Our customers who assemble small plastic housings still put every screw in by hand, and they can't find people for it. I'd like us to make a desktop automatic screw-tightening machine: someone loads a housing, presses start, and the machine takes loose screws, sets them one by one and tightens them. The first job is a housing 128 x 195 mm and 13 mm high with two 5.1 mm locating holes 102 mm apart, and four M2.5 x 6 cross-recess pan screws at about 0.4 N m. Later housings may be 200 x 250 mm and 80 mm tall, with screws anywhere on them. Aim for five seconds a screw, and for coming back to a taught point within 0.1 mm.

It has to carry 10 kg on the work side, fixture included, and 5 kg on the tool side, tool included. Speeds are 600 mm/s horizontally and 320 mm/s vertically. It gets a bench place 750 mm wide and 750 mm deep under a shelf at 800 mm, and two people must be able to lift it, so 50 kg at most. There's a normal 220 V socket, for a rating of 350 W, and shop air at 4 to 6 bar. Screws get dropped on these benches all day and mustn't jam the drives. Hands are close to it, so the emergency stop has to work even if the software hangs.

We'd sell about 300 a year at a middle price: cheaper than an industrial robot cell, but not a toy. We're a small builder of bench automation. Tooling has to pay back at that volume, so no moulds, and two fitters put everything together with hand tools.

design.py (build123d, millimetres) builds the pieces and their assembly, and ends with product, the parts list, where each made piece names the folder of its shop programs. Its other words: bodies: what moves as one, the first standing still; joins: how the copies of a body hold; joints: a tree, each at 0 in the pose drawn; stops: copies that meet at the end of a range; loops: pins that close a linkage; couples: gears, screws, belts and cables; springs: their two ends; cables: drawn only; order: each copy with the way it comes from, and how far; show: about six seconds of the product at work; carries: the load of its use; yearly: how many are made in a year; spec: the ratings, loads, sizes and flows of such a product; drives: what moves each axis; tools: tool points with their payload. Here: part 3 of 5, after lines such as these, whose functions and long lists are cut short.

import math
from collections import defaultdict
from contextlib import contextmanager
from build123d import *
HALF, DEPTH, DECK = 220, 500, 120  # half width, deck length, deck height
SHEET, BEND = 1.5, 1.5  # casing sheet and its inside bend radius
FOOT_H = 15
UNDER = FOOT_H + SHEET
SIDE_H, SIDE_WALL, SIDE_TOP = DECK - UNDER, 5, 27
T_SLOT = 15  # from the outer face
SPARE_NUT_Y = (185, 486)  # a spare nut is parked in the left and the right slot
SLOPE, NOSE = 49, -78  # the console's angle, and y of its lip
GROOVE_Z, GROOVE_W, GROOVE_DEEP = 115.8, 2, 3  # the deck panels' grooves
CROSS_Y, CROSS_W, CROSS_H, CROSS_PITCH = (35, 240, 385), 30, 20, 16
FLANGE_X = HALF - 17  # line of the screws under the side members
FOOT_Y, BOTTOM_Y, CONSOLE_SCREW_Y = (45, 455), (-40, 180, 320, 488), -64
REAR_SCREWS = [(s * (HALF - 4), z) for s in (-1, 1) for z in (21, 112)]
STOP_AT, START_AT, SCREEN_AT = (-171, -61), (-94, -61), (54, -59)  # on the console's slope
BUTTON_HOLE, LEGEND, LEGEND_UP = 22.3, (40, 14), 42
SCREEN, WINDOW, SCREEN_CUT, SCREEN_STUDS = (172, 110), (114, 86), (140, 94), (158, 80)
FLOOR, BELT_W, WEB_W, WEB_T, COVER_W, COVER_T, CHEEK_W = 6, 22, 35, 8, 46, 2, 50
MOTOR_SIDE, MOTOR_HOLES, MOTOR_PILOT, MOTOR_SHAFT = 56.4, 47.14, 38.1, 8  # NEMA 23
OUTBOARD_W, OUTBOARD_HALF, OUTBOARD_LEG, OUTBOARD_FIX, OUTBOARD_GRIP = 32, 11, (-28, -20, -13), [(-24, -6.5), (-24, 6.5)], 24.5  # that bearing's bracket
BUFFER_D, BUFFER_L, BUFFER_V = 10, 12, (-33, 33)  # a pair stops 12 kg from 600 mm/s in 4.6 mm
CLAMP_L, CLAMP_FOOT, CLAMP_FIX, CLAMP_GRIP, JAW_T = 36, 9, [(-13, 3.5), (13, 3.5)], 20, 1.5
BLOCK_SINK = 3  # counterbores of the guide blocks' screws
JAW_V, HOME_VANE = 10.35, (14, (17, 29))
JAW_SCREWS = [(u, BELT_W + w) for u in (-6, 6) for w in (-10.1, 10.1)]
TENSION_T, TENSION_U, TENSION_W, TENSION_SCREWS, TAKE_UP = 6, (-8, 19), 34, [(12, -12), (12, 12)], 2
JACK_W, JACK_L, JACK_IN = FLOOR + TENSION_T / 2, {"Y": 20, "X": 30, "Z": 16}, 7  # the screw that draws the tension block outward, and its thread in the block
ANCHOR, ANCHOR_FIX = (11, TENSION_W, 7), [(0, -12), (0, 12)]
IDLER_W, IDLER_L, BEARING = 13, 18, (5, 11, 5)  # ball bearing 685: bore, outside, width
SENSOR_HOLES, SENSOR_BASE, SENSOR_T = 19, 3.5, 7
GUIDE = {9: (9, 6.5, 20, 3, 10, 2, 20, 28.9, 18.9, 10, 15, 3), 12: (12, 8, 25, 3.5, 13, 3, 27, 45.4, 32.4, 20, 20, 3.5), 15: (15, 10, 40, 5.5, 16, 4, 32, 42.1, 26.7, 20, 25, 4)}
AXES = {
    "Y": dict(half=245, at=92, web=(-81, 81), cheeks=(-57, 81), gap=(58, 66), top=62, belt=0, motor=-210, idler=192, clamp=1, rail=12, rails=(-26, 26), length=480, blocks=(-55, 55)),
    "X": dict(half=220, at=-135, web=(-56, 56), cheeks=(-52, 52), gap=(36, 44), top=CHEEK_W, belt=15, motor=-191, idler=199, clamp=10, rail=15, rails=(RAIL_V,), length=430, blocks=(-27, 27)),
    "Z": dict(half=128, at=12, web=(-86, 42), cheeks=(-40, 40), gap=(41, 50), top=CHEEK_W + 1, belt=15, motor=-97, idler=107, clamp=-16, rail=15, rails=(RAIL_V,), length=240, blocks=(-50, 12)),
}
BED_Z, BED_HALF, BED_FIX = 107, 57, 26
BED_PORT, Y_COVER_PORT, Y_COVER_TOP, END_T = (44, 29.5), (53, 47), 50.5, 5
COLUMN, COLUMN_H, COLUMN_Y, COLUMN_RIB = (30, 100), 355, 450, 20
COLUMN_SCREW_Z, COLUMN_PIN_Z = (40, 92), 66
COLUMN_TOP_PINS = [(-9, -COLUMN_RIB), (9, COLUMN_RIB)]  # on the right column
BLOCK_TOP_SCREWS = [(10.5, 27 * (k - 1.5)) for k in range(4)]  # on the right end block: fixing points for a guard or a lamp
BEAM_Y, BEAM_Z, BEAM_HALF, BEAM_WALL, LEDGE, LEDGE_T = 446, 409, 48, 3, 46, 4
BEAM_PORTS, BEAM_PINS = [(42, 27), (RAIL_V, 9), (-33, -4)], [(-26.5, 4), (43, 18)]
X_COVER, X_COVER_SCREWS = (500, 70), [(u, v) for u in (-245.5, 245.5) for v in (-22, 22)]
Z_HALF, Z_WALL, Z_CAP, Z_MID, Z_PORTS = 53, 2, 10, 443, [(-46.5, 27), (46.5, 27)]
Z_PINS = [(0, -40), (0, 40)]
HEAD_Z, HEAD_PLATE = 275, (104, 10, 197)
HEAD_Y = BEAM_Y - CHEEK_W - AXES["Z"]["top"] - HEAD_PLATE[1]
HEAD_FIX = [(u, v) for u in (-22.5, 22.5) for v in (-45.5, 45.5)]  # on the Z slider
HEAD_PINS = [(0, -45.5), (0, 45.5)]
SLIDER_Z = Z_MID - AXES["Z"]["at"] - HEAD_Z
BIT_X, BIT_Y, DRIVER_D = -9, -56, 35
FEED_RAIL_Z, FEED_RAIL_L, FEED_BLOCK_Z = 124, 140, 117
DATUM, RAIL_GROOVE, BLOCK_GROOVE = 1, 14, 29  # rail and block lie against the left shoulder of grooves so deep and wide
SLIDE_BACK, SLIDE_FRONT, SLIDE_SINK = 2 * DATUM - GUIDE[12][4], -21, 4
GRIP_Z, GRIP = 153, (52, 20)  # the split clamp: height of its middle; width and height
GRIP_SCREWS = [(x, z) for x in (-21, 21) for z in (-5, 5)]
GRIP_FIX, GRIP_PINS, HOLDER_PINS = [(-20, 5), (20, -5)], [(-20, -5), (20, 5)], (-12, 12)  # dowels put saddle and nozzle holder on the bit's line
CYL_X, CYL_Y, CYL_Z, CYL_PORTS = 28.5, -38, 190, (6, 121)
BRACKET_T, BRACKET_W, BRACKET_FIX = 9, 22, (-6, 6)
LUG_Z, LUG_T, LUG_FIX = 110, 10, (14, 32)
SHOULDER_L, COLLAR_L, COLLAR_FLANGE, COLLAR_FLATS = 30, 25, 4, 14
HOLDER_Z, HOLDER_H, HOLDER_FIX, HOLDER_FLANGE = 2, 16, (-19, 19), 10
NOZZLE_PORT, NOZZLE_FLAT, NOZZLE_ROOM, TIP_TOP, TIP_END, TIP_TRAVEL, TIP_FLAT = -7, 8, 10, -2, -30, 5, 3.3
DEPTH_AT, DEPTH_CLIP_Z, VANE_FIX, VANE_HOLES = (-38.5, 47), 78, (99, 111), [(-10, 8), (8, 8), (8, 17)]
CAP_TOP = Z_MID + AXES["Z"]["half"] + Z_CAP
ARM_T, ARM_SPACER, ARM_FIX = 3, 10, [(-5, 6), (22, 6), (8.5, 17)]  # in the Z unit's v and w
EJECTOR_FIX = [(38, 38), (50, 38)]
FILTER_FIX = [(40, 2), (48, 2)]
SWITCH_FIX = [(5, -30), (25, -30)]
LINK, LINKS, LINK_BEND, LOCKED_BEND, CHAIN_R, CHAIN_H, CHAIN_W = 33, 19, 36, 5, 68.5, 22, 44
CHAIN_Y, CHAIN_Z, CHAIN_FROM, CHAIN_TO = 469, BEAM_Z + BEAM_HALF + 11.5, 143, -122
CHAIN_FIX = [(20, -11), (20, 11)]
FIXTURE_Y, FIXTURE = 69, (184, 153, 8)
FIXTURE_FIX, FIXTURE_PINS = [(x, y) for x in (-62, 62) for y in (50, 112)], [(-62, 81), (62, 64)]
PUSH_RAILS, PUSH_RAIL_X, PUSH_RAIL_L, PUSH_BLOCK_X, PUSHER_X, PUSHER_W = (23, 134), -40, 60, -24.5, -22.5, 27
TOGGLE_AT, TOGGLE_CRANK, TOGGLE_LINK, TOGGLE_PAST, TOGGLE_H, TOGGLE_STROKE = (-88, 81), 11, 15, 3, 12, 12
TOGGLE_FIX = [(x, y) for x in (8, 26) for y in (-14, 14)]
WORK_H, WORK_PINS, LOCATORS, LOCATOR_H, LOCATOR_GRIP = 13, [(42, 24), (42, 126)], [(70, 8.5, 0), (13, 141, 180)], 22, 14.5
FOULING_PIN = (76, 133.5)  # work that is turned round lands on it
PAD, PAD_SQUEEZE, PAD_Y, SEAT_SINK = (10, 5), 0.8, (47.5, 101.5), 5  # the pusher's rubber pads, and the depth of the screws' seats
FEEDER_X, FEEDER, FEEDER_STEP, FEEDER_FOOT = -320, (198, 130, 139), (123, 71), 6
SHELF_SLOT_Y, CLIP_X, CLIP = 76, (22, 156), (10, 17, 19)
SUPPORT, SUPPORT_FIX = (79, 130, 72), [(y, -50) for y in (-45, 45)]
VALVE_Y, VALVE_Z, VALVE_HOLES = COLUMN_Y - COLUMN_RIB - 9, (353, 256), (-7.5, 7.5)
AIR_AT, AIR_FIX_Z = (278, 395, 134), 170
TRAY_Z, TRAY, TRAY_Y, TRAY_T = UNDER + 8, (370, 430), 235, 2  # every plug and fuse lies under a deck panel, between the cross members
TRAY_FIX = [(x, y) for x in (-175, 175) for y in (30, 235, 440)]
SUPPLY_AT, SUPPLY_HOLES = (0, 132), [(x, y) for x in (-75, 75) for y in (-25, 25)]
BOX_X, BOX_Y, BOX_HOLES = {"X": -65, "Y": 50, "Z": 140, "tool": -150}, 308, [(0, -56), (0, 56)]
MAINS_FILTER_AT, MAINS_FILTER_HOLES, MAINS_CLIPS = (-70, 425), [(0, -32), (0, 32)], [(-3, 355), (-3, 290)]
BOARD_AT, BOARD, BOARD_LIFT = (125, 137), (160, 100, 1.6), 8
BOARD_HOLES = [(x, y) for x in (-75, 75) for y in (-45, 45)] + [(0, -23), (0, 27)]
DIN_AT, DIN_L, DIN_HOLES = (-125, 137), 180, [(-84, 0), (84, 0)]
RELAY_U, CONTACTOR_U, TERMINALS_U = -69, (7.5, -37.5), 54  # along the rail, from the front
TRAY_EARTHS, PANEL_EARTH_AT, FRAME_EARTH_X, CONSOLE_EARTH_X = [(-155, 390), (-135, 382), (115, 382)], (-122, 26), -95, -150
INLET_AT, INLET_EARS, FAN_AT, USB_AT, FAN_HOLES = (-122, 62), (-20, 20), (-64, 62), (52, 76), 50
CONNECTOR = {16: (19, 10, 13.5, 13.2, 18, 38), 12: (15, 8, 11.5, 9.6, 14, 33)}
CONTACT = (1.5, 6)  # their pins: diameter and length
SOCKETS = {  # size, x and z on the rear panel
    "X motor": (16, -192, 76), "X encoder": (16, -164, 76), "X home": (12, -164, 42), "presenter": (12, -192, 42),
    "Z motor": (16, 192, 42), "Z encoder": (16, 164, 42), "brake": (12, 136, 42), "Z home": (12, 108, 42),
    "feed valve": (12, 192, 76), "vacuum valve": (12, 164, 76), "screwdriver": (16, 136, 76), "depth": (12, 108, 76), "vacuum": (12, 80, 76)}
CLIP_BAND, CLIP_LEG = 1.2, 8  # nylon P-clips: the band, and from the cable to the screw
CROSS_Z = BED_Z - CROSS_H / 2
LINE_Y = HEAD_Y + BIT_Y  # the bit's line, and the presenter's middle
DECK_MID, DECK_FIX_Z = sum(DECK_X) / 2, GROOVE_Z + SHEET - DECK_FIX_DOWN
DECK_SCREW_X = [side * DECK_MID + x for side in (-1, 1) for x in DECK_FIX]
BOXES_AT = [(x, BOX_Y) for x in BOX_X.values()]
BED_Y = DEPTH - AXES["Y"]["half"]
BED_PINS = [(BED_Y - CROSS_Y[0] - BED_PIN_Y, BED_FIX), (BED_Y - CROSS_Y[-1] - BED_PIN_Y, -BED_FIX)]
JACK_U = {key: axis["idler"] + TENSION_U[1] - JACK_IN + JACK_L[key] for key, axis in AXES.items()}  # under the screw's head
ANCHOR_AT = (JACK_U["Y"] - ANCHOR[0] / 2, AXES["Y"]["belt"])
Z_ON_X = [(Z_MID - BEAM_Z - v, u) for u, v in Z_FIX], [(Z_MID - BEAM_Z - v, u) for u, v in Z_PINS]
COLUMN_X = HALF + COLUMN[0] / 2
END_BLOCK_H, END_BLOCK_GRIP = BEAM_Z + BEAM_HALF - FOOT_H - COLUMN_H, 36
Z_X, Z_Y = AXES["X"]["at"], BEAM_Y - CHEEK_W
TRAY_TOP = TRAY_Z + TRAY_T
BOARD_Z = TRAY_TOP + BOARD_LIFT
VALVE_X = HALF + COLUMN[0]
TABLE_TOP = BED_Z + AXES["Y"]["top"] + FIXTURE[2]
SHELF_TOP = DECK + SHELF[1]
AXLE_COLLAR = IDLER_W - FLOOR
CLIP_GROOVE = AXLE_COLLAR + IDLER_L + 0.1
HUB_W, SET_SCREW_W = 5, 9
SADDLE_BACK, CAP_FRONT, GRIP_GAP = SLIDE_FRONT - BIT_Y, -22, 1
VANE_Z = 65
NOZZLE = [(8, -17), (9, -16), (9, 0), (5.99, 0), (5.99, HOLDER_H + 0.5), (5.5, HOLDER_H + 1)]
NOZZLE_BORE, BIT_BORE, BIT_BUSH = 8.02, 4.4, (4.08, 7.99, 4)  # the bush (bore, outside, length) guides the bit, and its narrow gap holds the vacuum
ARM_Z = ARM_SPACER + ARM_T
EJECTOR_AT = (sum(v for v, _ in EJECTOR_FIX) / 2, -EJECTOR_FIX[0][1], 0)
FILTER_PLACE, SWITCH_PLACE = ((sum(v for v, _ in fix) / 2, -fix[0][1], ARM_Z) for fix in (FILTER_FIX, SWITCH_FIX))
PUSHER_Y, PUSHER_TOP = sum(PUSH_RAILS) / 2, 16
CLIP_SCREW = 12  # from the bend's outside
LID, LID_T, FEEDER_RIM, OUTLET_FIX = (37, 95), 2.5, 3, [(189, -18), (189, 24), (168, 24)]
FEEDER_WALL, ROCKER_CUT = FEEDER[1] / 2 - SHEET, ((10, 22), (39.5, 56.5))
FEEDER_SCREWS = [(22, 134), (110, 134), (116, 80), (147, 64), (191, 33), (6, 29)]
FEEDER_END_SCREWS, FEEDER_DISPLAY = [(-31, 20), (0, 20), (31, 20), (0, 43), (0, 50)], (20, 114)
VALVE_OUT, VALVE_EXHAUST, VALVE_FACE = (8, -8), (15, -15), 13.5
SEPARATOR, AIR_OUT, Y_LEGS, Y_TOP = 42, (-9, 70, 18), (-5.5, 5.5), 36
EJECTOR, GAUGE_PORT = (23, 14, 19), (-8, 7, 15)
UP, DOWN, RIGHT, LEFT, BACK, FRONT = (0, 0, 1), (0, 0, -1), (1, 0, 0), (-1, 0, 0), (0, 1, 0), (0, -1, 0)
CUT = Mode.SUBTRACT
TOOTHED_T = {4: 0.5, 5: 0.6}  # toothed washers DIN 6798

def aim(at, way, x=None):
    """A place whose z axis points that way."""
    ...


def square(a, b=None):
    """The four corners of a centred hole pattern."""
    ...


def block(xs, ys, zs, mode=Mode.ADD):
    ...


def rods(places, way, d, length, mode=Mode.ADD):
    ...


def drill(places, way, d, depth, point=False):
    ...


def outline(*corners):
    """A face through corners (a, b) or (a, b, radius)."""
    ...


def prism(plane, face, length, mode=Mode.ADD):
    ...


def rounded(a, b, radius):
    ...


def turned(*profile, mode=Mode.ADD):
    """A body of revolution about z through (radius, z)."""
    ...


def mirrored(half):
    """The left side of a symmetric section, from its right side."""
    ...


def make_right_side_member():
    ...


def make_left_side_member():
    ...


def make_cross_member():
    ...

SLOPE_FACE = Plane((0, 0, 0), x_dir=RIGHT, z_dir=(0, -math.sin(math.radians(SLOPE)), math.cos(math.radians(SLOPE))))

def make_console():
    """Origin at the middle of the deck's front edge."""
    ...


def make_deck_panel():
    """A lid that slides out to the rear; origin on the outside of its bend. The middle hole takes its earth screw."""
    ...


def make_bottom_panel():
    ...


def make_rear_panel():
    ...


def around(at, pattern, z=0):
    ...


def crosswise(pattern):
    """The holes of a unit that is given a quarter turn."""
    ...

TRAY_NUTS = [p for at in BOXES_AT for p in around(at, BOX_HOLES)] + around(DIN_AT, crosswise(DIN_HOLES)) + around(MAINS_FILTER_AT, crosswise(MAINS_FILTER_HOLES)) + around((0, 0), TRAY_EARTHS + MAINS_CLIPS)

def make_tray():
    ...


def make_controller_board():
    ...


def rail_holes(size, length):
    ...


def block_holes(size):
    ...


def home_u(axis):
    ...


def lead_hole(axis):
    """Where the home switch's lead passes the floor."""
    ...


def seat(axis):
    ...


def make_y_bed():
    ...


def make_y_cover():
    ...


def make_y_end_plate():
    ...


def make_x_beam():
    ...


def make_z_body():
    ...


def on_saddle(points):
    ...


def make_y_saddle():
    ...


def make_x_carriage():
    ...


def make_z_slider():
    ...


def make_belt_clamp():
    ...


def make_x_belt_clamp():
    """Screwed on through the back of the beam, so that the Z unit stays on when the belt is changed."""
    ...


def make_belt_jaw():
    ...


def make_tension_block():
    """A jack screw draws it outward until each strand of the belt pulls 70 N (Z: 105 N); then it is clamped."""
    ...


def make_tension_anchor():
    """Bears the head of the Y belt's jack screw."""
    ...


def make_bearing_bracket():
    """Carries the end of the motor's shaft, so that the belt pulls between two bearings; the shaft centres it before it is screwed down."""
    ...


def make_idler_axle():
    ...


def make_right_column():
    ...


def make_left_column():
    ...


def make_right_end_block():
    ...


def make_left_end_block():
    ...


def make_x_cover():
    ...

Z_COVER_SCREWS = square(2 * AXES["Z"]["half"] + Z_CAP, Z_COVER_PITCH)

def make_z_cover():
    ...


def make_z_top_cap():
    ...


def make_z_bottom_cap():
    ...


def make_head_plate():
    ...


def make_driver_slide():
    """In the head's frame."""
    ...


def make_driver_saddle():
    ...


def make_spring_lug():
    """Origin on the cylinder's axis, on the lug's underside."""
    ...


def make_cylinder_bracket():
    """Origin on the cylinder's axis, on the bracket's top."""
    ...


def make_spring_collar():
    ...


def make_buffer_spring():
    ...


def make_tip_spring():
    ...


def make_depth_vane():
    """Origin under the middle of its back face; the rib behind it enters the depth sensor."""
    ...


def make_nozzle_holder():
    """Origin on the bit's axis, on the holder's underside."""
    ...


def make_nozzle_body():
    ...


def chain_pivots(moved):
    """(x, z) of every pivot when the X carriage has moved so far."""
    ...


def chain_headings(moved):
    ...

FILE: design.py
def make_button_contacts():
    with BuildPart() as contacts:
        prism(Plane.XY.offset(-14), rounded(30, 30, 2), -6)
        for x in (-10, 10):
            block((x - 4.85, x + 4.85), (-19, 19), (-47, -20))
            drill([(x, y, -47) for y in (-14, 14)], UP, 6.5, 2.5)
    return contacts.part


def make_stop_head():
    with BuildPart() as head:
        turned((0, 5.8), (9, 5.8), (9, 20), (20, 20, 1.5), (20, 33, 3), (16.5, 34.5), (15.5, 36), (0, 37))
    return head.part


def make_start_cap():
    with BuildPart() as cap:
        turned((0, 4.8), (11.9, 4.8), (11.9, 12, 1), (0, 12))
    return cap.part


def make_legend_plate():
    with BuildPart() as plate:
        prism(Plane.XY, rounded(*LEGEND, 1), 0.5)
    return plate.part


def make_screen_surround():
    with BuildPart() as surround:
        prism(Plane.XY, rounded(*SCREEN, 5), 1.5)
        prism(Plane.XY, rounded(*WINDOW, 0.5), 1.5, CUT)
        rods(around((0, 0), square(*SCREEN_STUDS)), DOWN, 3, 8)
    return surround.part


def make_screen_glass():
    with BuildPart() as glass:
        prism(Plane.XY, rounded(*WINDOW, 0.5), 1)
    return glass.part


def make_screen_case():
    with BuildPart() as case:
        prism(Plane.XY, rounded(SCREEN_CUT[0] - 1, SCREEN_CUT[1] - 1, 2), -14)
        block((-15, 15), (20, 30), (-22, -14))  # keyed socket
    return case.part


# ---------------------------------------------------------------- bought: electrics, all
def make_supply():
    with BuildPart() as supply:
        block((-107.5, 90.5), (-57.5, 57.5), (0, 30))
        block((90.5, 107.5), (-57.5, 57.5), (0, 6))
        block((92, 105), (-44, 44), (6, 18))
        drill([(98.5, 9.5 * k, 18) for k in range(-4, 5)], DOWN, 7, 3)
        drill([(-55, 0, 30)], DOWN, 56, 2)
        drill(around((0, 0), SUPPLY_HOLES), UP, 4, 5)
    return supply.part


def make_drive_box(width, height):
    """A stepper driver, or the screwdriver's supply, on its flat base, with a grooved top; plugs along its +x edge."""
    with BuildPart() as box:
        block((-width / 2, width / 2), (-60, 60), (0, 3))
        block((-width / 2, width / 2 - 10), (-50, 50), (3, height))
        for y0, y1 in ((-46, -16), (-10, 12), (18, 46)):
            block((width / 2 - 10, width / 2), (y0, y1), (8, 20))
        for k in range(5):
            block((8 - width / 2 + 9 * k, 12 - width / 2 + 9 * k), (-40, 40), (height - 1.5, height), CUT)
        drill(around((0, 0), BOX_HOLES), UP, 4.5, 3)
    return box.part


def make_mains_filter():
    with BuildPart() as part:
        block((-8, 8), (-38, 38), (0, 1.5))
        prism(Plane.XY, rounded(46, 50, 3), 29)
        drill(around((0, 0), MAINS_FILTER_HOLES), UP, 4.5, 1.5)
    return part.part


def make_din_rail():
    half = [(13.5, 0), (13.5, 6.5), (17.5, 6.5), (17.5, 7.5), (12.5, 7.5), (12.5, 1)]
    with BuildPart() as rail:
        prism(Plane.YZ.offset(-DIN_L / 2), outline(*half, *mirrored(half)), DIN_L)  # IEC 60715, 35 x 7.5
        drill(around((0, 0), DIN_HOLES), UP, 4.5, 1)
    return rail.part


def din_foot(width):
    """Hooks under both lips of the rail."""
    block((-width / 2, width / 2), (-21, 21), (4.5, 10))
    block((-width / 2, width / 2), (-17.5, 17.5), (6.5, 7.5), CUT)
    block((-width / 2, width / 2), (-16.8, 16.8), (4.5, 6.5), CUT)


def make_stop_relay():
    with BuildPart() as relay:
        din_foot(17.5)
        for reach, top in ((45, 35), (33, 50), (22.5, 67)):
            block((-8.75, 8.75), (-reach, reach), (10, top))
        drill([(x, side * y, z) for x in (-5, 0, 5) for side in (-1, 1) for y, z in ((39, 35), (28, 50))], DOWN, 3.5, 3)
    return relay.part


def make_contactor():
    with BuildPart() as contactor:
        din_foot(45)
        for reach, top in ((29, 45), (14, 61)):
            block((-22.5, 22.5), (-reach, reach), (10, top))
        drill([(8.5 * k, side * 22, 45) for k in range(-2, 3) for side in (-1, 1)], DOWN, 6, 3)
    return contactor.part


def make_terminals():
    with BuildPart() as terminals:
        din_foot(48)
        block((-24, 24), (-21, 21), (10, 40))
        for k in range(-3, 4):
            block((6 * k - 0.2, 6 * k + 0.2), (-21, 21), (38, 40), CUT)
        drill([(6 * k + 3, y, 40) for k in range(-4, 4) for y in (-8, 8)], DOWN, 4, 5)
    return terminals.part


def make_inlet():
    with BuildPart() as inlet:
        prism(Plane.XY, outline((-15.5, -25.75), (15.5, -25.75), (25, -4, 3), (25, 4, 3), (15.5, 25.75), (-15.5, 25.75), (-25, 4, 3), (-25, -4, 3)), 3)
        prism(Plane.XY, rounded(27.5, 47.5, 2), -24)
        prism(Plane((0, -13.5, 3)), rounded(24, 16, 2), -18, CUT)
        for x, y in ((-7, -15.5), (7, -15.5), (0, -11.5)):
            block((x - 1, x + 1), (y - 2, y + 2), (-15, -1))
        block((-10, 10), (-2.5, 3.5), (3, 4))  # fuse drawer
        prism(Plane.YZ.offset(-9), outline((8, 3), (20, 3), (20, 7), (8, 4.5)), 18)  # rocker
        with Locations(*[(x, 0, 3) for x in INLET_EARS]):
            CounterSinkHole(1.7, 3.36, 3, 90)
    return inlet.part


def make_fan():
    with BuildPart() as fan:
        prism(Plane.XY, rounded(60, 60, 4), -25)
        drill([(0, 0, 0)], DOWN, 57, 25)
        rods([(0, 0, -1)], DOWN, 26, 22)
        with Locations((0, 0, -2)), PolarLocations(21, 4, start_angle=45):
            Box(18, 3, 2)
        with Locations((0, 0, -13)), PolarLocations(19.5, 7):
            Box(15, 1.2, 17, rotation=(40, 0, 0))
        drill(around((0, 0), square(FAN_HOLES)), DOWN, 4.3, 25)
    return fan.part


def make_panel_socket(size):
    """Socket, nut and plug have their origin in the panel's outer face."""
    flange, outside, inside, bore = CONNECTOR[size][:4]
    with BuildPart() as socket:
        turned((0, -inside), (bore / 2, -inside), (bore / 2, -SHEET - 2.5), (flange / 2, -SHEET - 2.5), (flange / 2, -SHEET), (size / 2, -SHEET), (size / 2, outside), (bore / 2, outside), (bore / 2, 0), (0, 0))
        block((-0.7, 0.7), (bore / 2 - 1, bore / 2 + 0.3), (0, outside))  # its key
        rods(around((0, 0), square(size / 3)), UP, *CONTACT)
    return socket.part


def make_cable_plug(size):
    ring, outside, _, bore, _, length = CONNECTOR[size]
    sleeve, body = bore / 2 - 0.15, ring / 2 - 1
    with BuildPart() as plug:
        turned((0, 0), (sleeve, 0), (sleeve, outside), (size / 2, outside), (size / 2, 3), (ring / 2, 3), (ring / 2, outside + 2), (body, outside + 2), (body, length - 12), (body - 2.5, length - 8), (body - 2.5, length), (0, length))
        block((-0.8, 0.8), (bore / 2 - 1.1, bore / 2), (0, outside), CUT)
        drill(around((0, 0), square(size / 3)), UP, *CONTACT)
        block((-body, body), (-2.5, 2.5), (length - 6, length))  # the cable's clamp
    return plug.part


def make_usb_socket():
    with BuildPart() as socket:
        turned((0, -24), (11, -24), (11, 0), (14, 0), (14, 2.5, 1), (0, 2.5))
        block((-6.25, 6.25), (-2.5, 2.5), (-7, 2.5), CUT)
    return socket.part


def make_ring_terminal():
    with BuildPart() as ring:
        rods([(0, 0, 0)], UP, 8, 0.8)
        block((3, 8), (-2, 2), (0, 0.8))
        rods([(7, 0, 2.2)], RIGHT, 4.4, 10)
        drill([(0, 0, 0)], UP, 4.3, 0.8)
    return ring.part


# ---------------------------------------------------------------- where each copy sits, in the order of assembly
# Every screw on an axis or on the head is set with medium thread locker
PLACES, BODIES, JOINS, STEPS, BENCH = defaultdict(list), defaultdict(list, frame=[]), [], [[]], [(Location(), "frame")]
SCREW_KINDS = {"Cap screw": "ISO4762", "Black cap screw": "ISO4762", "Button screw": "ISO7380", "Pan screw": "ISO7045", "Countersunk screw": "ISO10642", "Set screw": "ISO4026"}


@contextmanager
def within(frame=None, body=None):
    """Places and ways are given in this frame, and the copies belong to this body."""
    BENCH.append((frame or BENCH[-1][0], body or BENCH[-1][1]))
    yield
    BENCH.pop()


def world(at, frame=None):
    return [round(c, 3) for c in ((frame or BENCH[-1][0]) * Pos(*at)).position]


def heading(way):
    return [round(a - b, 3) for a, b in zip(world(way), world((0, 0, 0)))]


def lay(name, *places, body=None):
    """Copies of a piece, by their names."""
    names = []
    for place in places or [Location()]:
        PLACES[name].append(BENCH[-1][0] * (Pos(*place) if isinstance(place, tuple) else place))
        names.append(f"{name}-{len(PLACES[name])}")
    BODIES[body or BENCH[-1][1]].extend(names)
    return names


def step(names, way=None, travel=30):
    """The copies come from that way; the first step of a group has none."""
    STEPS[-1].append({"put": names, **({"in_place": way} if isinstance(way, str) else {"from": heading(way), "travel": travel} if way else {})})
    return names


def fit(name, places, way=None, travel=30, body=None):
    return step(lay(name, *places, body=body), way, travel)


def screws(kind, m, length, heads, way, sunk=8):
    """Screws whose shanks point that way."""
    back = tuple(-c for c in way)
    return fit(f"{kind} M{m}x{length}", [aim(at, back) for at in heads], back, length + sunk)


def lock(names, host):
    """Thread locker, on screws that can't be drawn tight or that turn."""
    JOINS.extend([name, host, "glue"] for name in names)


def dowels(d, length, depth, mouths, way, host):
    """Pins pressed so deep into holes that open that way."""
    for pin in fit(f"Dowel {d}x{length}", [aim(at, way) * Pos(0, 0, -depth) for at in mouths], way, length):
        JOINS.append([pin, host, "press"])


def clinch(m, faces, way, host):
    """Self-clinching nuts, pressed in from that side of a sheet."""
    for nut in fit(f"Clinch nut M{m}", [aim(at, way) for at in faces], way, 5):
        JOINS.append([nut, host, "press"])


@contextmanager
def group(name, way, travel=30):
    """What is built aside, and then comes from that way."""
    STEPS.append([])
    yield
    steps = STEPS.pop()
    STEPS[0].append({"group": name, "steps": steps})
    step(["@" + name], way, travel)


def earth(at, way, lead, nut=False):
    """A ring terminal on a toothed washer, on a bare spot of the face that looks that way."""
    face, back = Vector(at), tuple(-c for c in way)
    if nut:
        screws("Button screw", 4, 8, [face - Vector(way) * SHEET], way)
    for name, lift in (("Toothed washer", 0), ("Earth terminal", 0.5), ("Nut M4", 1.3))[:2 + nut]:
        fit(name, [aim(face + Vector(way) * lift, way, lead)], way, 8)
    if not nut:
        screws("Button screw", 4, 8, [face + Vector(way) * 1.3], back)


def cable_clips(d, places, way):
    fit(f"Cable clip {d}", places, way, 15)
    screws("Button screw", 4, 8, [place.position + Vector(way) * 2 * CLIP_BAND for place in places], tuple(-c for c in way))


def push_fitting(name, place, way):
    step(lay(name, place) + lay(name + " collar", place), way, 12)


FRAMES = {"Y": aim((0, BED_Y, BED_Z), UP, FRONT), "X": aim((0, BEAM_Y, BEAM_Z), FRONT, RIGHT), "Z": aim((Z_X, Z_Y, Z_MID), FRONT, DOWN)}
CARRIERS = {"Y": ("frame", "table"), "X": ("frame", "carriage"), "Z": ("carriage", "head")}  # the body that an axis stands on, and the one that it moves
HEAD = Pos(Z_X, HEAD_Y, HEAD_Z)
TABLE = Pos(0, FIXTURE_Y, TABLE_TOP)
SLOPE_PLACE = Pos(0, 0, DECK) * SLOPE_FACE.location
CROSSWISE = Rot(0, 0, 90)
PARTS = defaultdict(dict)  # the copies that the drives name


def fit_guide(size, length, place, blocks, body):
    """A rail along the place's x axis, and its blocks."""
    name = f"Rail {size}x{length}"
    with within(BENCH[-1][0] * place):
        fit(name, [], UP)
        screws("Cap screw", 3, 10 if size == 15 else 8, [(u, 0, GUIDE[size][3]) for u in rail_holes(size, length)], DOWN)
        for u in sorted(blocks):
            fit(f"Block {size}x{length}", [(u, 0, 0)], RIGHT, length / 2 - u + 30, body)

def fit_drive(key):
    """Rails, motor, idler, home switch and belt of one axis."""
    axis, parts = AXES[key], PARTS[key]
    belt, size, outlets = axis["belt"], "Long" if key == "Z" else "Short", Rot(0, 0, 0 if key == "X" else 180)
    for v in axis["rails"]:
        fit_guide(axis["rail"], axis["length"], Pos(0, v, seat(axis)), [axis["at"] + u for u in axis["blocks"]], CARRIERS[key][1])
    with within(FRAMES[key] * Pos(axis["motor"], belt, 0)):
        with group(f"{key} motor", DOWN, 40):
            parts["stator"], parts["rotor"] = lay(f"{size} motor stator") + lay(f"{size} motor rotor", body=f"{key} rotor")
            step([parts["stator"], parts["rotor"]] + lay(f"{size} motor flange") + lay(f"{size} motor encoder", outlets) + (lay("Motor brake", outlets) if key == "Z" else []))
            with within(body=f"{key} rotor"):
                parts["pulley"], = fit("Pulley", [], UP)
                lock(screws("Set screw", 4, 4, [(8, 0, SET_SCREW_W)], LEFT), parts["pulley"])
                lock(screws("Set screw", 4, 4, [(0, 7.5, SET_SCREW_W)], FRONT), parts["pulley"])
        screws("Cap screw", 5, 10, around((0, 0), square(MOTOR_HOLES), -5), UP)
    with within(FRAMES[key] * Pos(axis["idler"], belt, FLOOR)):
        with group(f"{key} idler", UP, 50):
            JOINS.append(fit("Tension block", []) + fit("Idler axle", [], UP, 10) + ["press"])
            with group(f"{key} idler wheel", UP):
                parts["idler"], = fit("Idler", [(0, 0, AXLE_COLLAR)], body=f"{key} idler")
                for z, way in ((AXLE_COLLAR, DOWN), (AXLE_COLLAR + IDLER_L - BEARING[2], UP)):
                    outer, _ = step(lay("Bearing outer ring", (0, 0, z), body=f"{key} idler") + lay("Bearing inner ring", (0, 0, z)), way, 10)
                    JOINS.append([outer, parts["idler"], "press"])
                    if way == DOWN:
                        fit("Bearing spacer", [(0, 0, z + BEARING[2])], UP, 20)
            fit("E-clip", [(0, 0, CLIP_GROOVE + 0.05)], LEFT, 12)
    fit("Cable bush", [(*lead_hole(axis), 0)], UP, 55)
    fit("Slot sensor", [(home_u(axis), belt, FLOOR)], UP, 50)
    screws("Cap screw", 3, 8, [(home_u(axis), belt + s * SENSOR_HOLES / 2, FLOOR + SENSOR_BASE) for s in (-1, 1)], DOWN)
    with group(f"{key} belt", UP, 50):  # closed into a loop on the bench, and laid slack over both wheels
        with within(FRAMES[key] * Pos(axis["at"] + axis["clamp"], belt, 0), CARRIERS[key][1]):
            parts["clamp"], = fit("X belt clamp" if key == "X" else "Belt clamp", [])
            with within(FRAMES[key], CARRIERS[key][0]):
                parts["belt"], = fit(f"{key} belt", [(axis["motor"], belt, 0)], "wound")
            fit("Belt jaw", [], BACK, 10)
            screws("Button screw", 3, 8, [(u, JAW_V + JAW_T, w) for u, w in JAW_SCREWS], FRONT)
    with within(FRAMES[key] * Pos(axis["motor"], belt, 0)):
        with group(f"{key} shaft bearing", UP, 45):
            bracket, = fit("Bearing bracket", [])
            outer, _ = step(lay("Shaft bearing outer ring", (0, 0, OUTBOARD_W)) + lay("Shaft bearing inner ring", (0, 0, OUTBOARD_W), body=f"{key} rotor"), DOWN, 10)
            JOINS.append([outer, bracket, "press"])
        screws("Cap screw", 4, 30, around((0, 0), OUTBOARD_FIX, FLOOR + OUTBOARD_GRIP), DOWN)


def tension_belt(key):
    axis = AXES[key]
    with within(FRAMES[key], CARRIERS[key][0]):
        screws("Cap screw", 3, JACK_L[key], [(JACK_U[key], axis["belt"], JACK_W)], LEFT, 15)
        fit("Washer M4", around((axis["idler"], axis["belt"]), TENSION_SCREWS, FLOOR + TENSION_T), UP, 40)
        screws("Cap screw", 4, 12, around((axis["idler"], axis["belt"]), TENSION_SCREWS, FLOOR + TENSION_T + 0.8), DOWN)


def fit_carriage(key, name, pins):
    axis, parts = AXES[key], PARTS[key]
    at, belt, moved, face = axis["at"], axis["belt"], CARRIERS[key][1], WEB_W + WEB_T
    with within(FRAMES[key] * Pos(at, 0, 0), moved):
        with group(name, UP):
            fit(name, [])
            dowels(4, 10, 6, around((0, 0), pins, axis["top"]), UP, name + "-1")
            parts["buffers"] = [fit("Buffer", [aim((u, v, WEB_W + WEB_T / 2), way) for v in BUFFER_V], way, 10)[0] for u, way in zip(axis["web"], (LEFT, RIGHT))]
        fixings = [p for u in axis["blocks"] for v in axis["rails"] for p in around((u, v), block_holes(axis["rail"]), face - BLOCK_SINK)]
        screws("Cap screw", 3, 8, fixings, DOWN)
        if key == "X":
            screws("Cap screw", 3, 25, around((axis["clamp"], belt), CLAMP_FIX, WEB_W - CLAMP_GRIP), UP, WEB_W - CLAMP_GRIP + 2)
        else:
            screws("Cap screw", 3, 10, around((axis["clamp"], belt), CLAMP_FIX, face - BLOCK_SINK), DOWN)


def build_frame():
    bars = fit("Cross member", [(0, y, CROSS_Z) for y in CROSS_Y])
    for side, name in ((-1, "Left"), (1, "Right")):
        for bar, y in zip(bars, CROSS_Y):
            dowels(4, 10, 6, [(side * (HALF - SIDE_WALL), y, CROSS_Z)], (side, 0, 0), bar)
        fit(f"{name} side member", [(side * HALF, 0, UNDER)], (side, 0, 0), 40)
        screws("Button screw", 5, 16, [(side * HALF, y + s * CROSS_PITCH / 2, CROSS_Z) for y in CROSS_Y for s in (-1, 1)], (-side, 0, 0))
    for side, name in ((-1, "Left"), (1, "Right")):
        ribs = [COLUMN_Y + s * COLUMN_RIB for s in (-1, 1)]
        with group(f"{name} column", (side, 0, 0), 15):
            post, = fit(f"{name} column", [(side * COLUMN_X, COLUMN_Y, FOOT_H)])
            dowels(5, 12, 7, [(side * HALF, y, COLUMN_PIN_Z) for y in ribs], (-side, 0, 0), post)
        screws("Cap screw", 6, 16, [(side * (HALF - SIDE_WALL), y, z) for y in ribs for z in COLUMN_SCREW_Z], (side, 0, 0))
    earth((FRAME_EARTH_X, CROSS_Y[-1] + CROSS_W / 2, CROSS_Z), BACK, LEFT)


def build_y_axis():
    with within(FRAMES["Y"]), group("Y unit", UP, 120):
        fit("Y bed", [])
        dowels(4, 10, 6, around((0, 0), BED_PINS), DOWN, "Y bed-1")
        fit_drive("Y")
        fit("Tension anchor", [(*ANCHOR_AT, FLOOR)], UP, 40)
        screws("Cap screw", 4, 12, around(ANCHOR_AT, ANCHOR_FIX, FLOOR + ANCHOR[2]), DOWN)
        tension_belt("Y")
        fit_carriage("Y", "Y saddle", on_saddle(FIXTURE_PINS))
    heads = [(s * BED_FIX, y, BED_Z - CROSS_H - TOOTHED_T[5]) for y in CROSS_Y for s in (-1, 1)]
    fit("Toothed washer M5", heads, DOWN, 5)  # these earth the bed through the anodising
    screws("Cap screw", 5, 30, heads, UP)
    for side, y, spare in ((-1, SPARE_NUT_Y[0], True), (-1, LINE_Y - SHELF_SLOT_Y, False), (-1, LINE_Y + SHELF_SLOT_Y, False), (1, SPARE_NUT_Y[1], True)):
        fit("Slot nut", [(side * (HALF - T_SLOT), y, DECK - 2.5)], BACK, DEPTH - y + 10)
        if spare:
            screws("Set screw", 5, 8, [(side * (HALF - T_SLOT), y, DECK - 1)], DOWN)


def close_y_axis():
    half = AXES["Y"]["half"]
    with within(FRAMES["Y"]):
        for end, way in ((1, RIGHT), (-1, LEFT)):
            back = (-end, 0, 0)
            fit("Y end plate", [Pos(end * half, 0, 0) * Rot(0, 0, 90 - 90 * end)], way, 10)
            screws("Pan screw", 4, 12, [(end * (half + END_T), s * BED_PORT[0], BED_PORT[1]) for s in (-1, 1)], back)
            if end > 0:
                fit("Y cover", [], LEFT, 2 * half + 10)
            screws("Pan screw", 3, 12, [(end * (half + END_T), s * Y_COVER_PORT[0], Y_COVER_PORT[1]) for s in (-1, 1)], back)


def build_x_axis():
    top = FOOT_H + COLUMN_H
    with group("X unit", UP, 60):
        with within(FRAMES["X"]):
            fit("X beam", [])
            fit_drive("X")
            fit_carriage("X", "X carriage", Z_PINS)
        for side, name in ((-1, "Left"), (1, "Right")):
            with group(f"{name} end block", (side, 0, 0), 10):
                end, = fit(f"{name} end block", [(side * COLUMN_X, COLUMN_Y, top)])
                dowels(4, 10, 6, [(side * HALF, BEAM_Y - w, BEAM_Z + v) for v, w in BEAM_PINS], (-side, 0, 0), end)
                dowels(4, 10, 6, [(side * (COLUMN_X + x), COLUMN_Y + y, top) for x, y in COLUMN_TOP_PINS], DOWN, end)
                screws("Cap screw", 3, 6, [(side * (COLUMN_X + x), COLUMN_Y + y, top + END_BLOCK_H) for x, y in BLOCK_TOP_SCREWS], DOWN)
            screws("Cap screw", 5, 35, [(side * (HALF + COLUMN[0] - 5.5), BEAM_Y - w, BEAM_Z + v) for v, w in BEAM_PORTS], (-side, 0, 0))
        tension_belt("X")
    screws("Cap screw", 6, 50, [(side * COLUMN_X, COLUMN_Y + s * COLUMN_RIB, top + END_BLOCK_GRIP) for side in (-1, 1) for s in (-1, 1)], DOWN, END_BLOCK_H - END_BLOCK_GRIP + 5)
    with within(FRAMES["X"]):
        fit("X cover", [(0, 0, COVER_W)], UP, 20)
        screws("Pan screw", 3, 8, around((0, 0), X_COVER_SCREWS, COVER_W + COVER_T), DOWN)


def build_z_axis():
    half = AXES["Z"]["half"]
    with within(FRAMES["Z"], "carriage"):
        with group("Z unit", UP, 180):
            fit("Z body", [])
            fit_drive("Z")
        screws("Cap screw", 4, 14, around((0, 0), Z_ON_X[0], FLOOR), DOWN)
        fit_carriage("Z", "Z slider", HEAD_PINS)
    with within(Pos(Z_X, Z_Y, Z_MID), "carriage"):
        for end, name in ((1, "Z top cap"), (-1, "Z bottom cap")):
            fit(name, [Pos(0, 0, end * half) * Rot(0, 90 - 90 * end, 0)], (0, 0, end), 15)
            screws("Cap screw", 5, 12, [(v, -w, end * (half + Z_CAP - 5.5)) for v, w in Z_PORTS], (0, 0, -end))
    tension_belt("Z")
    with within(FRAMES["Z"], "carriage"):
        fit("Z cover", [(0, 0, COVER_W)], UP, 20)
        screws("Button screw", 3, 8, around((0, 0), Z_COVER_SCREWS, COVER_W + COVER_T), DOWN)


def build_head():
    with within(HEAD, "head"):
        with group("head plate", FRONT, 20):
            fit("Head plate", [])
            fit_guide(12, FEED_RAIL_L, aim((BIT_X, DATUM, FEED_RAIL_Z), FRONT, UP), [FEED_BLOCK_Z - FEED_RAIL_Z], "driver")
            fit("Cylinder bracket", [(CYL_X, CYL_Y, CYL_Z)], FRONT)
            screws("Cap screw", 4, 14, [(CYL_X + x, HEAD_PLATE[1] - 4.5, CYL_Z - BRACKET_T / 2) for x in BRACKET_FIX], FRONT)
        screws("Black cap screw", 5, 12, [(v, 4.5, SLIDER_Z - u) for u, v in HEAD_FIX], BACK)
        sensor = aim((DEPTH_AT[0], 0, DEPTH_AT[1]), FRONT, DOWN)
        step(lay("Depth sensor", sensor) + lay("Depth sensor plug", sensor), FRONT)
        screws("Cap screw", 3, 8, [(DEPTH_AT[0] + s * SENSOR_HOLES / 2, -SENSOR_BASE, DEPTH_AT[1]) for s in (-1, 1)], BACK)
        cable_clips(4, [aim((-HEAD_PLATE[0] / 2, HEAD_PLATE[1] / 2, DEPTH_CLIP_Z), LEFT)], LEFT)
        step(lay("Cylinder", (CYL_X, CYL_Y, CYL_Z)) + lay("Cylinder rod", (CYL_X, CYL_Y, CYL_Z), body="rod"), UP, 45)
        fit("Cylinder nut", [aim((CYL_X, CYL_Y, CYL_Z - BRACKET_T), DOWN)], DOWN, 32)
        for z, turn in zip(CYL_PORTS, (45, 90)):
            push_fitting("Flow control", aim((CYL_X, CYL_Y - 10, CYL_Z + z), FRONT) * Rot(0, 0, turn), FRONT)
        with within(body="rod"):
            fit("Rod nut", [(CYL_X, CYL_Y, LUG_Z + SHOULDER_L + COLLAR_L)], DOWN, 20)
            fit("Spring collar", [(CYL_X, CYL_Y, LUG_Z + SHOULDER_L)], DOWN, 20)
        with within(body="driver"):
            fit("Buffer spring", [(CYL_X, CYL_Y, LUG_Z + LUG_T)], DOWN, 45)
            with group("driver slide", FRONT, 60):
                fit("Driver slide", [])
                with group("driver saddle", FRONT):
                    fit("Driver saddle", [(BIT_X, BIT_Y, GRIP_Z)])
                    dowels(4, 10, 6, [(BIT_X + x, SLIDE_FRONT, GRIP_Z + z) for x, z in GRIP_PINS], BACK, "Driver saddle-1")
                screws("Cap screw", 4, 16, [(BIT_X + x, SLIDE_BACK, GRIP_Z + z) for x, z in GRIP_FIX], FRONT)
                fit("Spring lug", [(CYL_X, CYL_Y, LUG_Z)], FRONT)
                screws("Cap screw", 4, 16, [(x, SLIDE_BACK, LUG_Z + LUG_T / 2) for x in LUG_FIX], FRONT)
            screws("Cap screw", 3, 8, [(BIT_X + x, SLIDE_FRONT + SLIDE_SINK, FEED_BLOCK_Z + z) for z, x in block_holes(12)], BACK)
            fit("Depth vane", [(DEPTH_AT[0], SLIDE_FRONT, VANE_Z)], FRONT)
            screws("Cap screw", 3, 10, [(DEPTH_AT[0] + 3, SLIDE_FRONT - 3, z) for z in VANE_FIX], BACK)
        lock(fit("Shoulder screw", [aim((CYL_X, CYL_Y, LUG_Z), DOWN)], DOWN, 45, "rod"), "Spring collar-1")
    with within(HEAD * Pos(BIT_X, BIT_Y, HOLDER_Z), "head"):
        with group("nozzle holder", FRONT):
            fit("Nozzle holder", [])
            dowels(4, 10, 6, [(x, -BIT_Y, HOLDER_H / 2) for x in HOLDER_PINS], BACK, "Nozzle holder-1")
        screws("Black cap screw", 4, 16, [(x, -BIT_Y - HOLDER_FLANGE, HOLDER_H / 2) for x in HOLDER_FIX], BACK)
        with group("nozzle", DOWN, 25):
            fit("Nozzle body", [])
            JOINS.append(fit("Bit bush", [(0, 0, NOZZLE[-1][1] - BIT_BUSH[2])], UP, 10) + ["Nozzle body-1", "press"])
            fit("Tip spring", [(0, 0, TIP_TOP)], DOWN)
            fit("Nozzle tip", [], DOWN, 20, "tip")
            PARTS["tip"]["stop"], = screws("Set screw", 3, 5, [(0, TIP_FLAT + 5.1, NOZZLE_PORT)], FRONT)
            lock([PARTS["tip"]["stop"]], "Nozzle body-1")
        for side in (-1, 1):
            screws("Cap screw", 3, 8, [(side * (NOZZLE[3][0] + 8), 0, HOLDER_H / 2)], (-side, 0, 0))
        push_fitting("Elbow M5", aim((0, -NOZZLE_FLAT, NOZZLE_PORT), FRONT, UP), FRONT)
    with within(HEAD * Pos(BIT_X, BIT_Y, GRIP_Z), "driver"):
        case = [lay("Screwdriver " + name)[0] for name in ("nose", "shell", "lever", "hanger", "gland", "ring")]
        step(case + lay("Screwdriver spindle", body="spindle") + lay("Screwdriver bit", body="spindle"), UP, 170)
        fit("Driver cap", [], FRONT)
        screws("Black cap screw", 4, 25, [(x, CAP_FRONT + 4.5, z) for x, z in GRIP_SCREWS], BACK)
        JOINS.extend([case[0], half, "clamp"] for half in ("Driver saddle-1", "Driver cap-1"))


CAP = Pos(Z_X, Z_Y, CAP_TOP)


def build_chain():
    with within(CAP, "carriage"):
        fit("Ejector", [EJECTOR_AT], UP)
        screws("Cap screw", 3, 25, [(v, -w, EJECTOR[2]) for v, w in EJECTOR_FIX], DOWN)
        push_fitting("Elbow M5", aim((EJECTOR_AT[0] + EJECTOR[0] / 2 + 24, EJECTOR_AT[1], EJECTOR[2] / 2), RIGHT), RIGHT)
        push_fitting("Elbow M5", aim((EJECTOR_AT[0], EJECTOR_AT[1] - EJECTOR[1] / 2, EJECTOR[2] / 2), FRONT, LEFT), FRONT)
        fit("Arm spacer", [(v, -w, 0) for v, w in ARM_FIX], UP)
        with group("chain arm", UP):
            fit("Chain arm", [(0, 0, ARM_SPACER)])
            clinch(4, around((CHAIN_TO - Z_X, CHAIN_Y - Z_Y), CHAIN_FIX, ARM_SPACER), DOWN, "Chain arm-1")
        screws("Cap screw", 4, 20, [(v, -w, ARM_Z) for v, w in ARM_FIX], DOWN)
        for name, at, fix in (("Vacuum filter", FILTER_PLACE, FILTER_FIX), ("Vacuum switch", SWITCH_PLACE, SWITCH_FIX)):
            fit(name, [at], UP)
            screws("Cap screw", 3, 6, [(v, -w, ARM_Z + 3) for v, w in fix], DOWN)
    JOINS.append(fit("Tie mount", [(COLUMN_X, COLUMN_Y, BEAM_Z + BEAM_HALF)], UP, 10) + ["Right end block-1", "glue"])
    fit("Chain fixed end", [(CHAIN_FROM, CHAIN_Y, CHAIN_Z)], UP)
    screws("Button screw", 4, 8, [(CHAIN_FROM + x, CHAIN_Y + y, CHAIN_Z - 8.5) for x, y in CHAIN_FIX], DOWN)
    for k, ((x, z), turn) in enumerate(zip(chain_pivots(0), chain_headings(0))):
        fit("Chain link", [Pos(x, CHAIN_Y, z) * Rot(0, turn, 0)], "opened", body=link_body(k))  # the side plates spring over the next link's pins
    with within(body="carriage"):
        fit("Chain moving end", [Pos(CHAIN_TO, CHAIN_Y, CHAIN_Z + 2 * CHAIN_R) * Rot(0, 180, 0)], "opened")
        screws("Button screw", 4, 8, [(CHAIN_TO + x, CHAIN_Y + y, CHAIN_Z + 2 * CHAIN_R - 8.5) for x, y in CHAIN_FIX], DOWN)


def link_body(k):
    return f"link {k + 1}" if k >= 0 else "frame"


def build_console():
    with within(SLOPE_PLACE), group("console", (0, -math.cos(math.radians(SLOPE)), math.sin(math.radians(SLOPE))), 90):
        with within(Location()):
            fit("Console", [(0, 0, DECK)])
            earth((CONSOLE_EARTH_X, CONSOLE_SCREW_Y, UNDER), UP, RIGHT, nut=True)
        for name, at, colour in (("Stop", STOP_AT, "Red"), ("Start", START_AT, "Green")):
            place = (*at, 0)
            step(lay(f"{name} button", place) + lay(f"{name} button head", place, body=f"{name.lower()} button"), UP)
            fit("Ring nut", [place], DOWN, 15)
            fit(f"{name} contacts", [place], DOWN, 10)
            JOINS.append([fit(f"{colour} legend plate", [(at[0], at[1] + LEGEND_UP, 0)], UP, 5)[0], "Console-1", "glue"])
        step([lay("Screen " + name, (*SCREEN_AT, 0))[0] for name in ("surround", "glass", "case")], UP, 40)
        fit("Nut M3", [aim(at, DOWN) for at in around(SCREEN_AT, square(*SCREEN_STUDS), -SHEET)], DOWN, 10)
    screws("Button screw", 4, 8, [(s * FLANGE_X, CONSOLE_SCREW_Y, FOOT_H) for s in (-1, 1)], UP)


def on_panel(at, y=DEPTH + SHEET):
    return aim((at[0], y, at[1]), BACK, LEFT)


def sockets(size):
    return [on_panel(at) for kind, *at in SOCKETS.values() if kind == size]


def build_electrics():
    with group("bottom", DOWN, 90):
        fit("Bottom panel", [(0, 0, FOOT_H)])
        fit("Tray spacer", around((0, 0), TRAY_FIX, UNDER), UP, 10)
        with group("tray", UP):
            fit("Tray", [(0, 0, TRAY_Z)])
            clinch(4, [(x, y, TRAY_Z) for x, y, _ in TRAY_NUTS], DOWN, "Tray-1")
            clinch(4, around((0, 0), TRAY_FIX, TRAY_TOP), UP, "Tray-1")
            fit("Power supply", [Pos(*SUPPLY_AT, TRAY_TOP) * CROSSWISE], UP)
            screws("Button screw", 4, 6, around(SUPPLY_AT, crosswise(SUPPLY_HOLES), TRAY_Z), UP)
            fit("Stepper driver", [Pos(BOX_X[key], BOX_Y, TRAY_TOP) * Rot(0, 0, 180 if key == "X" else 0) for key in "XYZ"], UP)
            fit("Screwdriver supply", [(BOX_X["tool"], BOX_Y, TRAY_TOP)], UP)
            fit("Mains filter", [Pos(*MAINS_FILTER_AT, TRAY_TOP) * CROSSWISE], UP)
            for at in TRAY_EARTHS:
                earth((*at, TRAY_TOP), UP, BACK)
            cable_clips(6, [Pos(*at, TRAY_TOP) for at in MAINS_CLIPS], UP)
            screws("Button screw", 4, 8, [p for at in BOXES_AT for p in around(at, BOX_HOLES, TRAY_TOP + 3)], DOWN)
            screws("Button screw", 4, 6, around(MAINS_FILTER_AT, crosswise(MAINS_FILTER_HOLES), TRAY_TOP + 1.5), DOWN)
            with within(Pos(*DIN_AT, TRAY_TOP) * CROSSWISE):
                fit("DIN rail", [], UP)
                screws("Button screw", 4, 6, around((0, 0), DIN_HOLES, 1), DOWN)
                for name, u in (("Terminals", TERMINALS_U), *(("Contactor", u) for u in CONTACTOR_U), ("Stop relay", RELAY_U)):
                    JOINS.append([fit(name, [(u, 0, 0)], LEFT, DIN_L)[0], "DIN rail-1", "clamp"])  # a sprung foot snaps over the rail
            with within(Pos(*BOARD_AT, 0) * CROSSWISE):
                fit("Standoff", around((0, 0), BOARD_HOLES, TRAY_TOP), UP)
                screws("Pan screw", 3, 5, around((0, 0), BOARD_HOLES, TRAY_Z), UP)
                fit("Controller board", [(0, 0, BOARD_Z)], UP)
                screws("Pan screw", 3, 5, around((0, 0), BOARD_HOLES, BOARD_Z + BOARD[2]), DOWN)
        fit("Toothed washer", around((0, 0), TRAY_FIX, FOOT_H - 0.5), DOWN, 5)  # these earth the bottom panel through its paint
        screws("Button screw", 4, 16, around((0, 0), TRAY_FIX, FOOT_H - 0.5), UP)
    screws("Button screw", 4, 8, [(s * FLANGE_X, y, FOOT_H) for s in (-1, 1) for y in BOTTOM_Y], UP)
    feet = [(s * FLANGE_X, y) for s in (-1, 1) for y in FOOT_Y]
    fit("Foot", around((0, 0), feet, FOOT_H), DOWN, 10)
    screws("Cap screw", 5, 14, around((0, 0), feet, FOOT_H - 7), UP)
    outside = DEPTH + SHEET
    with group("rear panel", BACK, 40):
        fit("Rear panel", [(0, DEPTH, 0)])
        clinch(3, [(INLET_AT[0] + x, DEPTH, INLET_AT[1]) for x in INLET_EARS], FRONT, "Rear panel-1")
        clinch(4, [(x, DEPTH, DECK_FIX_Z) for x in DECK_SCREW_X], FRONT, "Rear panel-1")
        fit("Mains inlet", [on_panel(INLET_AT)], BACK)
        screws("Countersunk screw", 3, 8, [(INLET_AT[0] + x, outside + 3, INLET_AT[1]) for x in INLET_EARS], FRONT)
        fit("Fan", [on_panel(FAN_AT, DEPTH)], FRONT)
        screws("Button screw", 4, 35, [(FAN_AT[0] + x, outside, FAN_AT[1] + z) for x, z in square(FAN_HOLES)], FRONT)
        fit("Lock nut M4", [aim((FAN_AT[0] + x, DEPTH - 25, FAN_AT[1] + z), FRONT) for x, z in square(FAN_HOLES)], FRONT, 10)
        earth((PANEL_EARTH_AT[0], DEPTH, PANEL_EARTH_AT[1]), FRONT, LEFT, nut=True)
        for size in CONNECTOR:
            fit(f"Panel socket {size}", sockets(size), FRONT, 15)
            fit(f"Socket nut {size}", sockets(size), BACK, 15)
        fit("USB socket", [on_panel(USB_AT)], BACK)
        fit("Ring nut", [on_panel(USB_AT)], FRONT)
    fit("Toothed washer", [on_panel(at) for at in REAR_SCREWS], BACK, 5)  # these earth the side members through the paint
    screws("Button screw", 4, 8, [(x, outside + TOOTHED_T[4], z) for x, z in REAR_SCREWS], FRONT)


def close_base():
    """The base is wired and tested from above; then the deck panels slide in, and the portal's leads are plugged in."""
    for side, name in ((-1, "left"), (1, "right")):
        with group(f"{name} deck", BACK, DEPTH + 10):
            fit("Deck panel", [(side * DECK_MID, DEPTH + 2 * SHEET, GROOVE_Z + SHEET)])
            earth((side * DECK_MID, DEPTH + SHEET, DECK_FIX_Z), FRONT, (side, 0, 0), nut=True)
    screws("Button screw", 4, 8, [(x, DEPTH + 2 * SHEET, DECK_FIX_Z) for x in DECK_SCREW_X], FRONT)
    for size in CONNECTOR:
        fit(f"Cable plug {size}", sockets(size), BACK, 15)


def build_fixture():
    with within(TABLE, "table"):
        with group("fixture", UP, 15):
            fit("Fixture plate", [])
            for name, at in zip(("Round", "Diamond"), WORK_PINS):
                JOINS.append(fit(f"{name} locating pin", [(*at, 0)], UP, 15) + ["Fixture plate-1", "press"])
            dowels(5, 16, FIXTURE[2], [(*FOULING_PIN, 0)], UP, "Fixture plate-1")
            for y in PUSH_RAILS:
                fit_guide(9, PUSH_RAIL_L, Pos(PUSH_RAIL_X, y, 0), [PUSH_BLOCK_X - PUSH_RAIL_X], "pusher")
            with within(body="pusher"):
                fit("Pusher", [(PUSHER_X, PUSHER_Y, 0)], UP)
                screws("Cap screw", 3, 6, [p for y in PUSH_RAILS for p in around((PUSH_BLOCK_X, y), block_holes(9), PUSHER_TOP - 2.5)], DOWN)
            parts = (("base", "table"), ("lever", "toggle lever"), ("grip", "toggle lever"), ("link", "toggle link"), ("plunger", "pusher"))
            step([lay("Toggle " + name, (*TOGGLE_AT, 0), body=body)[0] for name, body in parts], LEFT, 15)
            screws("Black cap screw", 4, 8, around(TOGGLE_AT, TOGGLE_FIX, 2), DOWN)
            with within(body="pusher"):
                screws("Button screw", 4, 35, [(PUSHER_X + PUSHER_W / 2, TOGGLE_AT[1], TOGGLE_H)], LEFT)
                JOINS.extend([pad, "Pusher-1", "glue"] for pad in fit("Pusher pad", [aim((PUSHER_X + PUSHER_W / 2, y, WORK_H / 2 + 0.5), LEFT) for y in PAD_Y], RIGHT, 10))
            fit("Locator", [Pos(x, y, 0) * Rot(0, 0, turn) for x, y, turn in LOCATORS], UP)
            screws("Cap screw", 4, 20, [(x, y, LOCATOR_GRIP) for x, y, _ in LOCATORS], DOWN)
        screws("Cap screw", 4, 12, around((0, 0), FIXTURE_FIX, -4.5), DOWN)
        fit("Workpiece", [], UP, 25)


def build_presenter():
    fit("Shelf bracket", [(-HALF, LINE_Y, DECK)], LEFT)
    screws("Button screw", 5, 8, [(-HALF - SHEET, LINE_Y + y, DECK + z) for y, z in SUPPORT_FIX], RIGHT)
    with within(Pos(FEEDER_X, LINE_Y, SHELF_TOP)):
        fit("Shelf", [], UP, 10)
        screws("Black cap screw", 5, 12, [(T_SLOT - HALF - FEEDER_X, s * SHELF_SLOT_Y, -4) for s in (-1, 1)], DOWN)
        with group("presenter", LEFT, 220):
            fittings = lay("Presenter trimmer", (0, 0, 0), (0, 69, 0)) + lay("Presenter display", aim((FEEDER_STEP[0], *FEEDER_DISPLAY), RIGHT))
            step([lay("Presenter " + name)[0] for name in ("case", "lid", "switch", "outlet", "sensor")] + fittings)
            screws("Pan screw", 3, 5, [(FEEDER[0], y, z) for y, z in FEEDER_END_SCREWS], LEFT)
            screws("Pan screw", 3, 5, around((0, 0), OUTLET_FIX, FEEDER_STEP[1] + 1.5), DOWN)
            JOINS.append(["Presenter lid-1", "Presenter case-1", "rests"])
            for side, y in ((-1, -FEEDER_WALL), (1, FEEDER[1] / 2)):
                fit("Presenter side", [(0, y, 0)], (0, side, 0), 10)
                screws("Pan screw", 3, 5, [(x, side * FEEDER[1] / 2, z) for x, z in FEEDER_SCREWS], (0, -side, 0))
        for side in (-1, 1):
            fit("Presenter clip", [Pos(x, side * FEEDER[1] / 2, 0) * Rot(0, 0, 90 + 90 * side) for x in CLIP_X], (0, side, 0))
            screws("Black cap screw", 3, 6, [(x, side * (FEEDER[1] / 2 + CLIP_SCREW), SHEET) for x in CLIP_X], DOWN)
            screws("Black cap screw", 3, 6, [(x, side * (FEEDER[1] / 2 + SHEET), CLIP_SCREW + 1) for x in CLIP_X], (0, -side, 0))


def build_air():
    for z, outlets in zip(VALVE_Z, (2, 1)):
        with within(Pos(VALVE_X, VALVE_Y, z)):
            step(lay("Valve") + lay("Valve coil"), RIGHT)
            screws("Pan screw", 3, 25, [(18, 9, dz) for dz in VALVE_HOLES], LEFT)
            for dz in VALVE_OUT[:outlets]:
                push_fitting("Fitting G1/8", aim((9, -VALVE_FACE, dz), FRONT), FRONT)
            for dz in VALVE_OUT[outlets:]:
                fit("Port plug", [aim((9, -VALVE_FACE, dz), FRONT)], FRONT, 10)
            fit("Silencer", [aim((9, VALVE_FACE, dz), BACK) for dz in VALVE_EXHAUST], BACK, 10)
            push_fitting("Elbow G1/8", aim((9, VALVE_FACE, 0), BACK) * Rot(0, 0, 65), BACK)
    with within(Pos(*AIR_AT)):
        step(lay("Air unit") + lay("Air unit ring") + lay("Air unit element", (0, 0, 0), (0, SEPARATOR, 0)) + lay("Air unit bowl", (0, 0, 0), (0, SEPARATOR, 0)), RIGHT)
        screws("Cap screw", 4, 8, [(VALVE_X + 2 - AIR_AT[0], COLUMN_Y + s * COLUMN_RIB - AIR_AT[1], AIR_FIX_Z - AIR_AT[2]) for s in (-1, 1)], LEFT)
        JOINS.append(step(lay("Gauge dial", aim((20, 0, 0), RIGHT)) + lay("Gauge", aim((20, 0, 0), RIGHT)), RIGHT, 12) + ["press"])
        push_fitting("Elbow G1/4", aim((0, -21, 0), FRONT) * Rot(0, 0, -25), FRONT)
        fit("Y fitting", [AIR_OUT], UP, 10)


for build in (build_frame, build_y_axis, build_console, close_y_axis, build_electrics, build_x_axis, build_z_axis, build_head, build_chain, build_fixture, build_presenter, build_air, close_base):
    build()


def copies(name, piece):
    return [place * piece for place in PLACES[name]]


if __name__ == "__main__":
    assembly = Compound(children=[
        *copies("Cross member", make_cross_member()),  # Cross member
        PLACES["Left side member"][0] * make_left_side_member(),  # Left side member-1
        PLACES["Right side member"][0] * make_right_side_member(),  # Right side member-1
        PLACES["Left column"][0] * make_left_column(),  # Left column-1
        PLACES["Right column"][0] * make_right_column(),  # Right column-1
        PLACES["Y bed"][0] * make_y_bed(),  # Y bed-1
        *copies("Tension block", make_tension_block()),  # Tension block
        *copies("Idler axle", make_idler_axle()),  # Idler axle
        *copies("Bearing bracket", make_bearing_bracket()),  # Bearing bracket
        PLACES["Tension anchor"][0] * make_tension_anchor(),  # Tension anchor-1
        *copies("Belt clamp", make_belt_clamp()),  # Belt clamp

        *copies("Belt jaw", make_belt_jaw()),  # Belt jaw
        PLACES["Y saddle"][0] * make_y_saddle(),  # Y saddle-1
        *copies("Deck panel", make_deck_panel()),  # Deck panel
        PLACES["Console"][0] * make_console(),  # Console-1
        *copies("Y end plate", make_y_end_plate()),  # Y end plate
        PLACES["Y cover"][0] * make_y_cover(),  # Y cover-1
        PLACES["Bottom panel"][0] * make_bottom_panel(),  # Bottom panel-1
        PLACES["Tray"][0] * make_tray(),  # Tray-1
        PLACES["Controller board"][0] * make_controller_board(),  # Controller board-1
        PLACES["Rear panel"][0] * make_rear_panel(),  # Rear panel-1
        PLACES["X beam"][0] * make_x_beam(),  # X beam-1
        PLACES["X belt clamp"][0] * make_x_belt_clamp(),  # X belt clamp-1
        PLACES["X carriage"][0] * make_x_carriage(),  # X carriage-1
        PLACES["Left end block"][0] * make_left_end_block(),  # Left end block-1
        PLACES["Right end block"][0] * make_right_end_block(),  # Right end block-1
        PLACES["X cover"][0] * make_x_cover(),  # X cover-1
        PLACES["Z body"][0] * make_z_body(),  # Z body-1
        PLACES["Z slider"][0] * make_z_slider(),  # Z slider-1
        PLACES["Z top cap"][0] * make_z_top_cap(),  # Z top cap-1
        PLACES["Z bottom cap"][0] * make_z_bottom_cap(),  # Z bottom cap-1
        PLACES["Z cover"][0] * make_z_cover(),  # Z cover-1
        PLACES["Head plate"][0] * make_head_plate(),  # Head plate-1
        PLACES["Cylinder bracket"][0] * make_cylinder_bracket(),  # Cylinder bracket-1
        PLACES["Spring collar"][0] * make_spring_collar(),  # Spring collar-1
        PLACES["Buffer spring"][0] * make_buffer_spring(),  # Buffer spring-1
        PLACES["Driver slide"][0] * make_driver_slide(),  # Driver slide-1
        PLACES["Driver saddle"][0] * make_driver_saddle(),  # Driver saddle-1
        PLACES["Spring lug"][0] * make_spring_lug(),  # Spring lug-1
        PLACES["Depth vane"][0] * make_depth_vane(),  # Depth vane-1
        PLACES["Nozzle holder"][0] * make_nozzle_holder(),  # Nozzle holder-1
        PLACES["Nozzle body"][0] * make_nozzle_body(),  # Nozzle body-1
        PLACES["Tip spring"][0] * make_tip_spring(),  # Tip spring-1
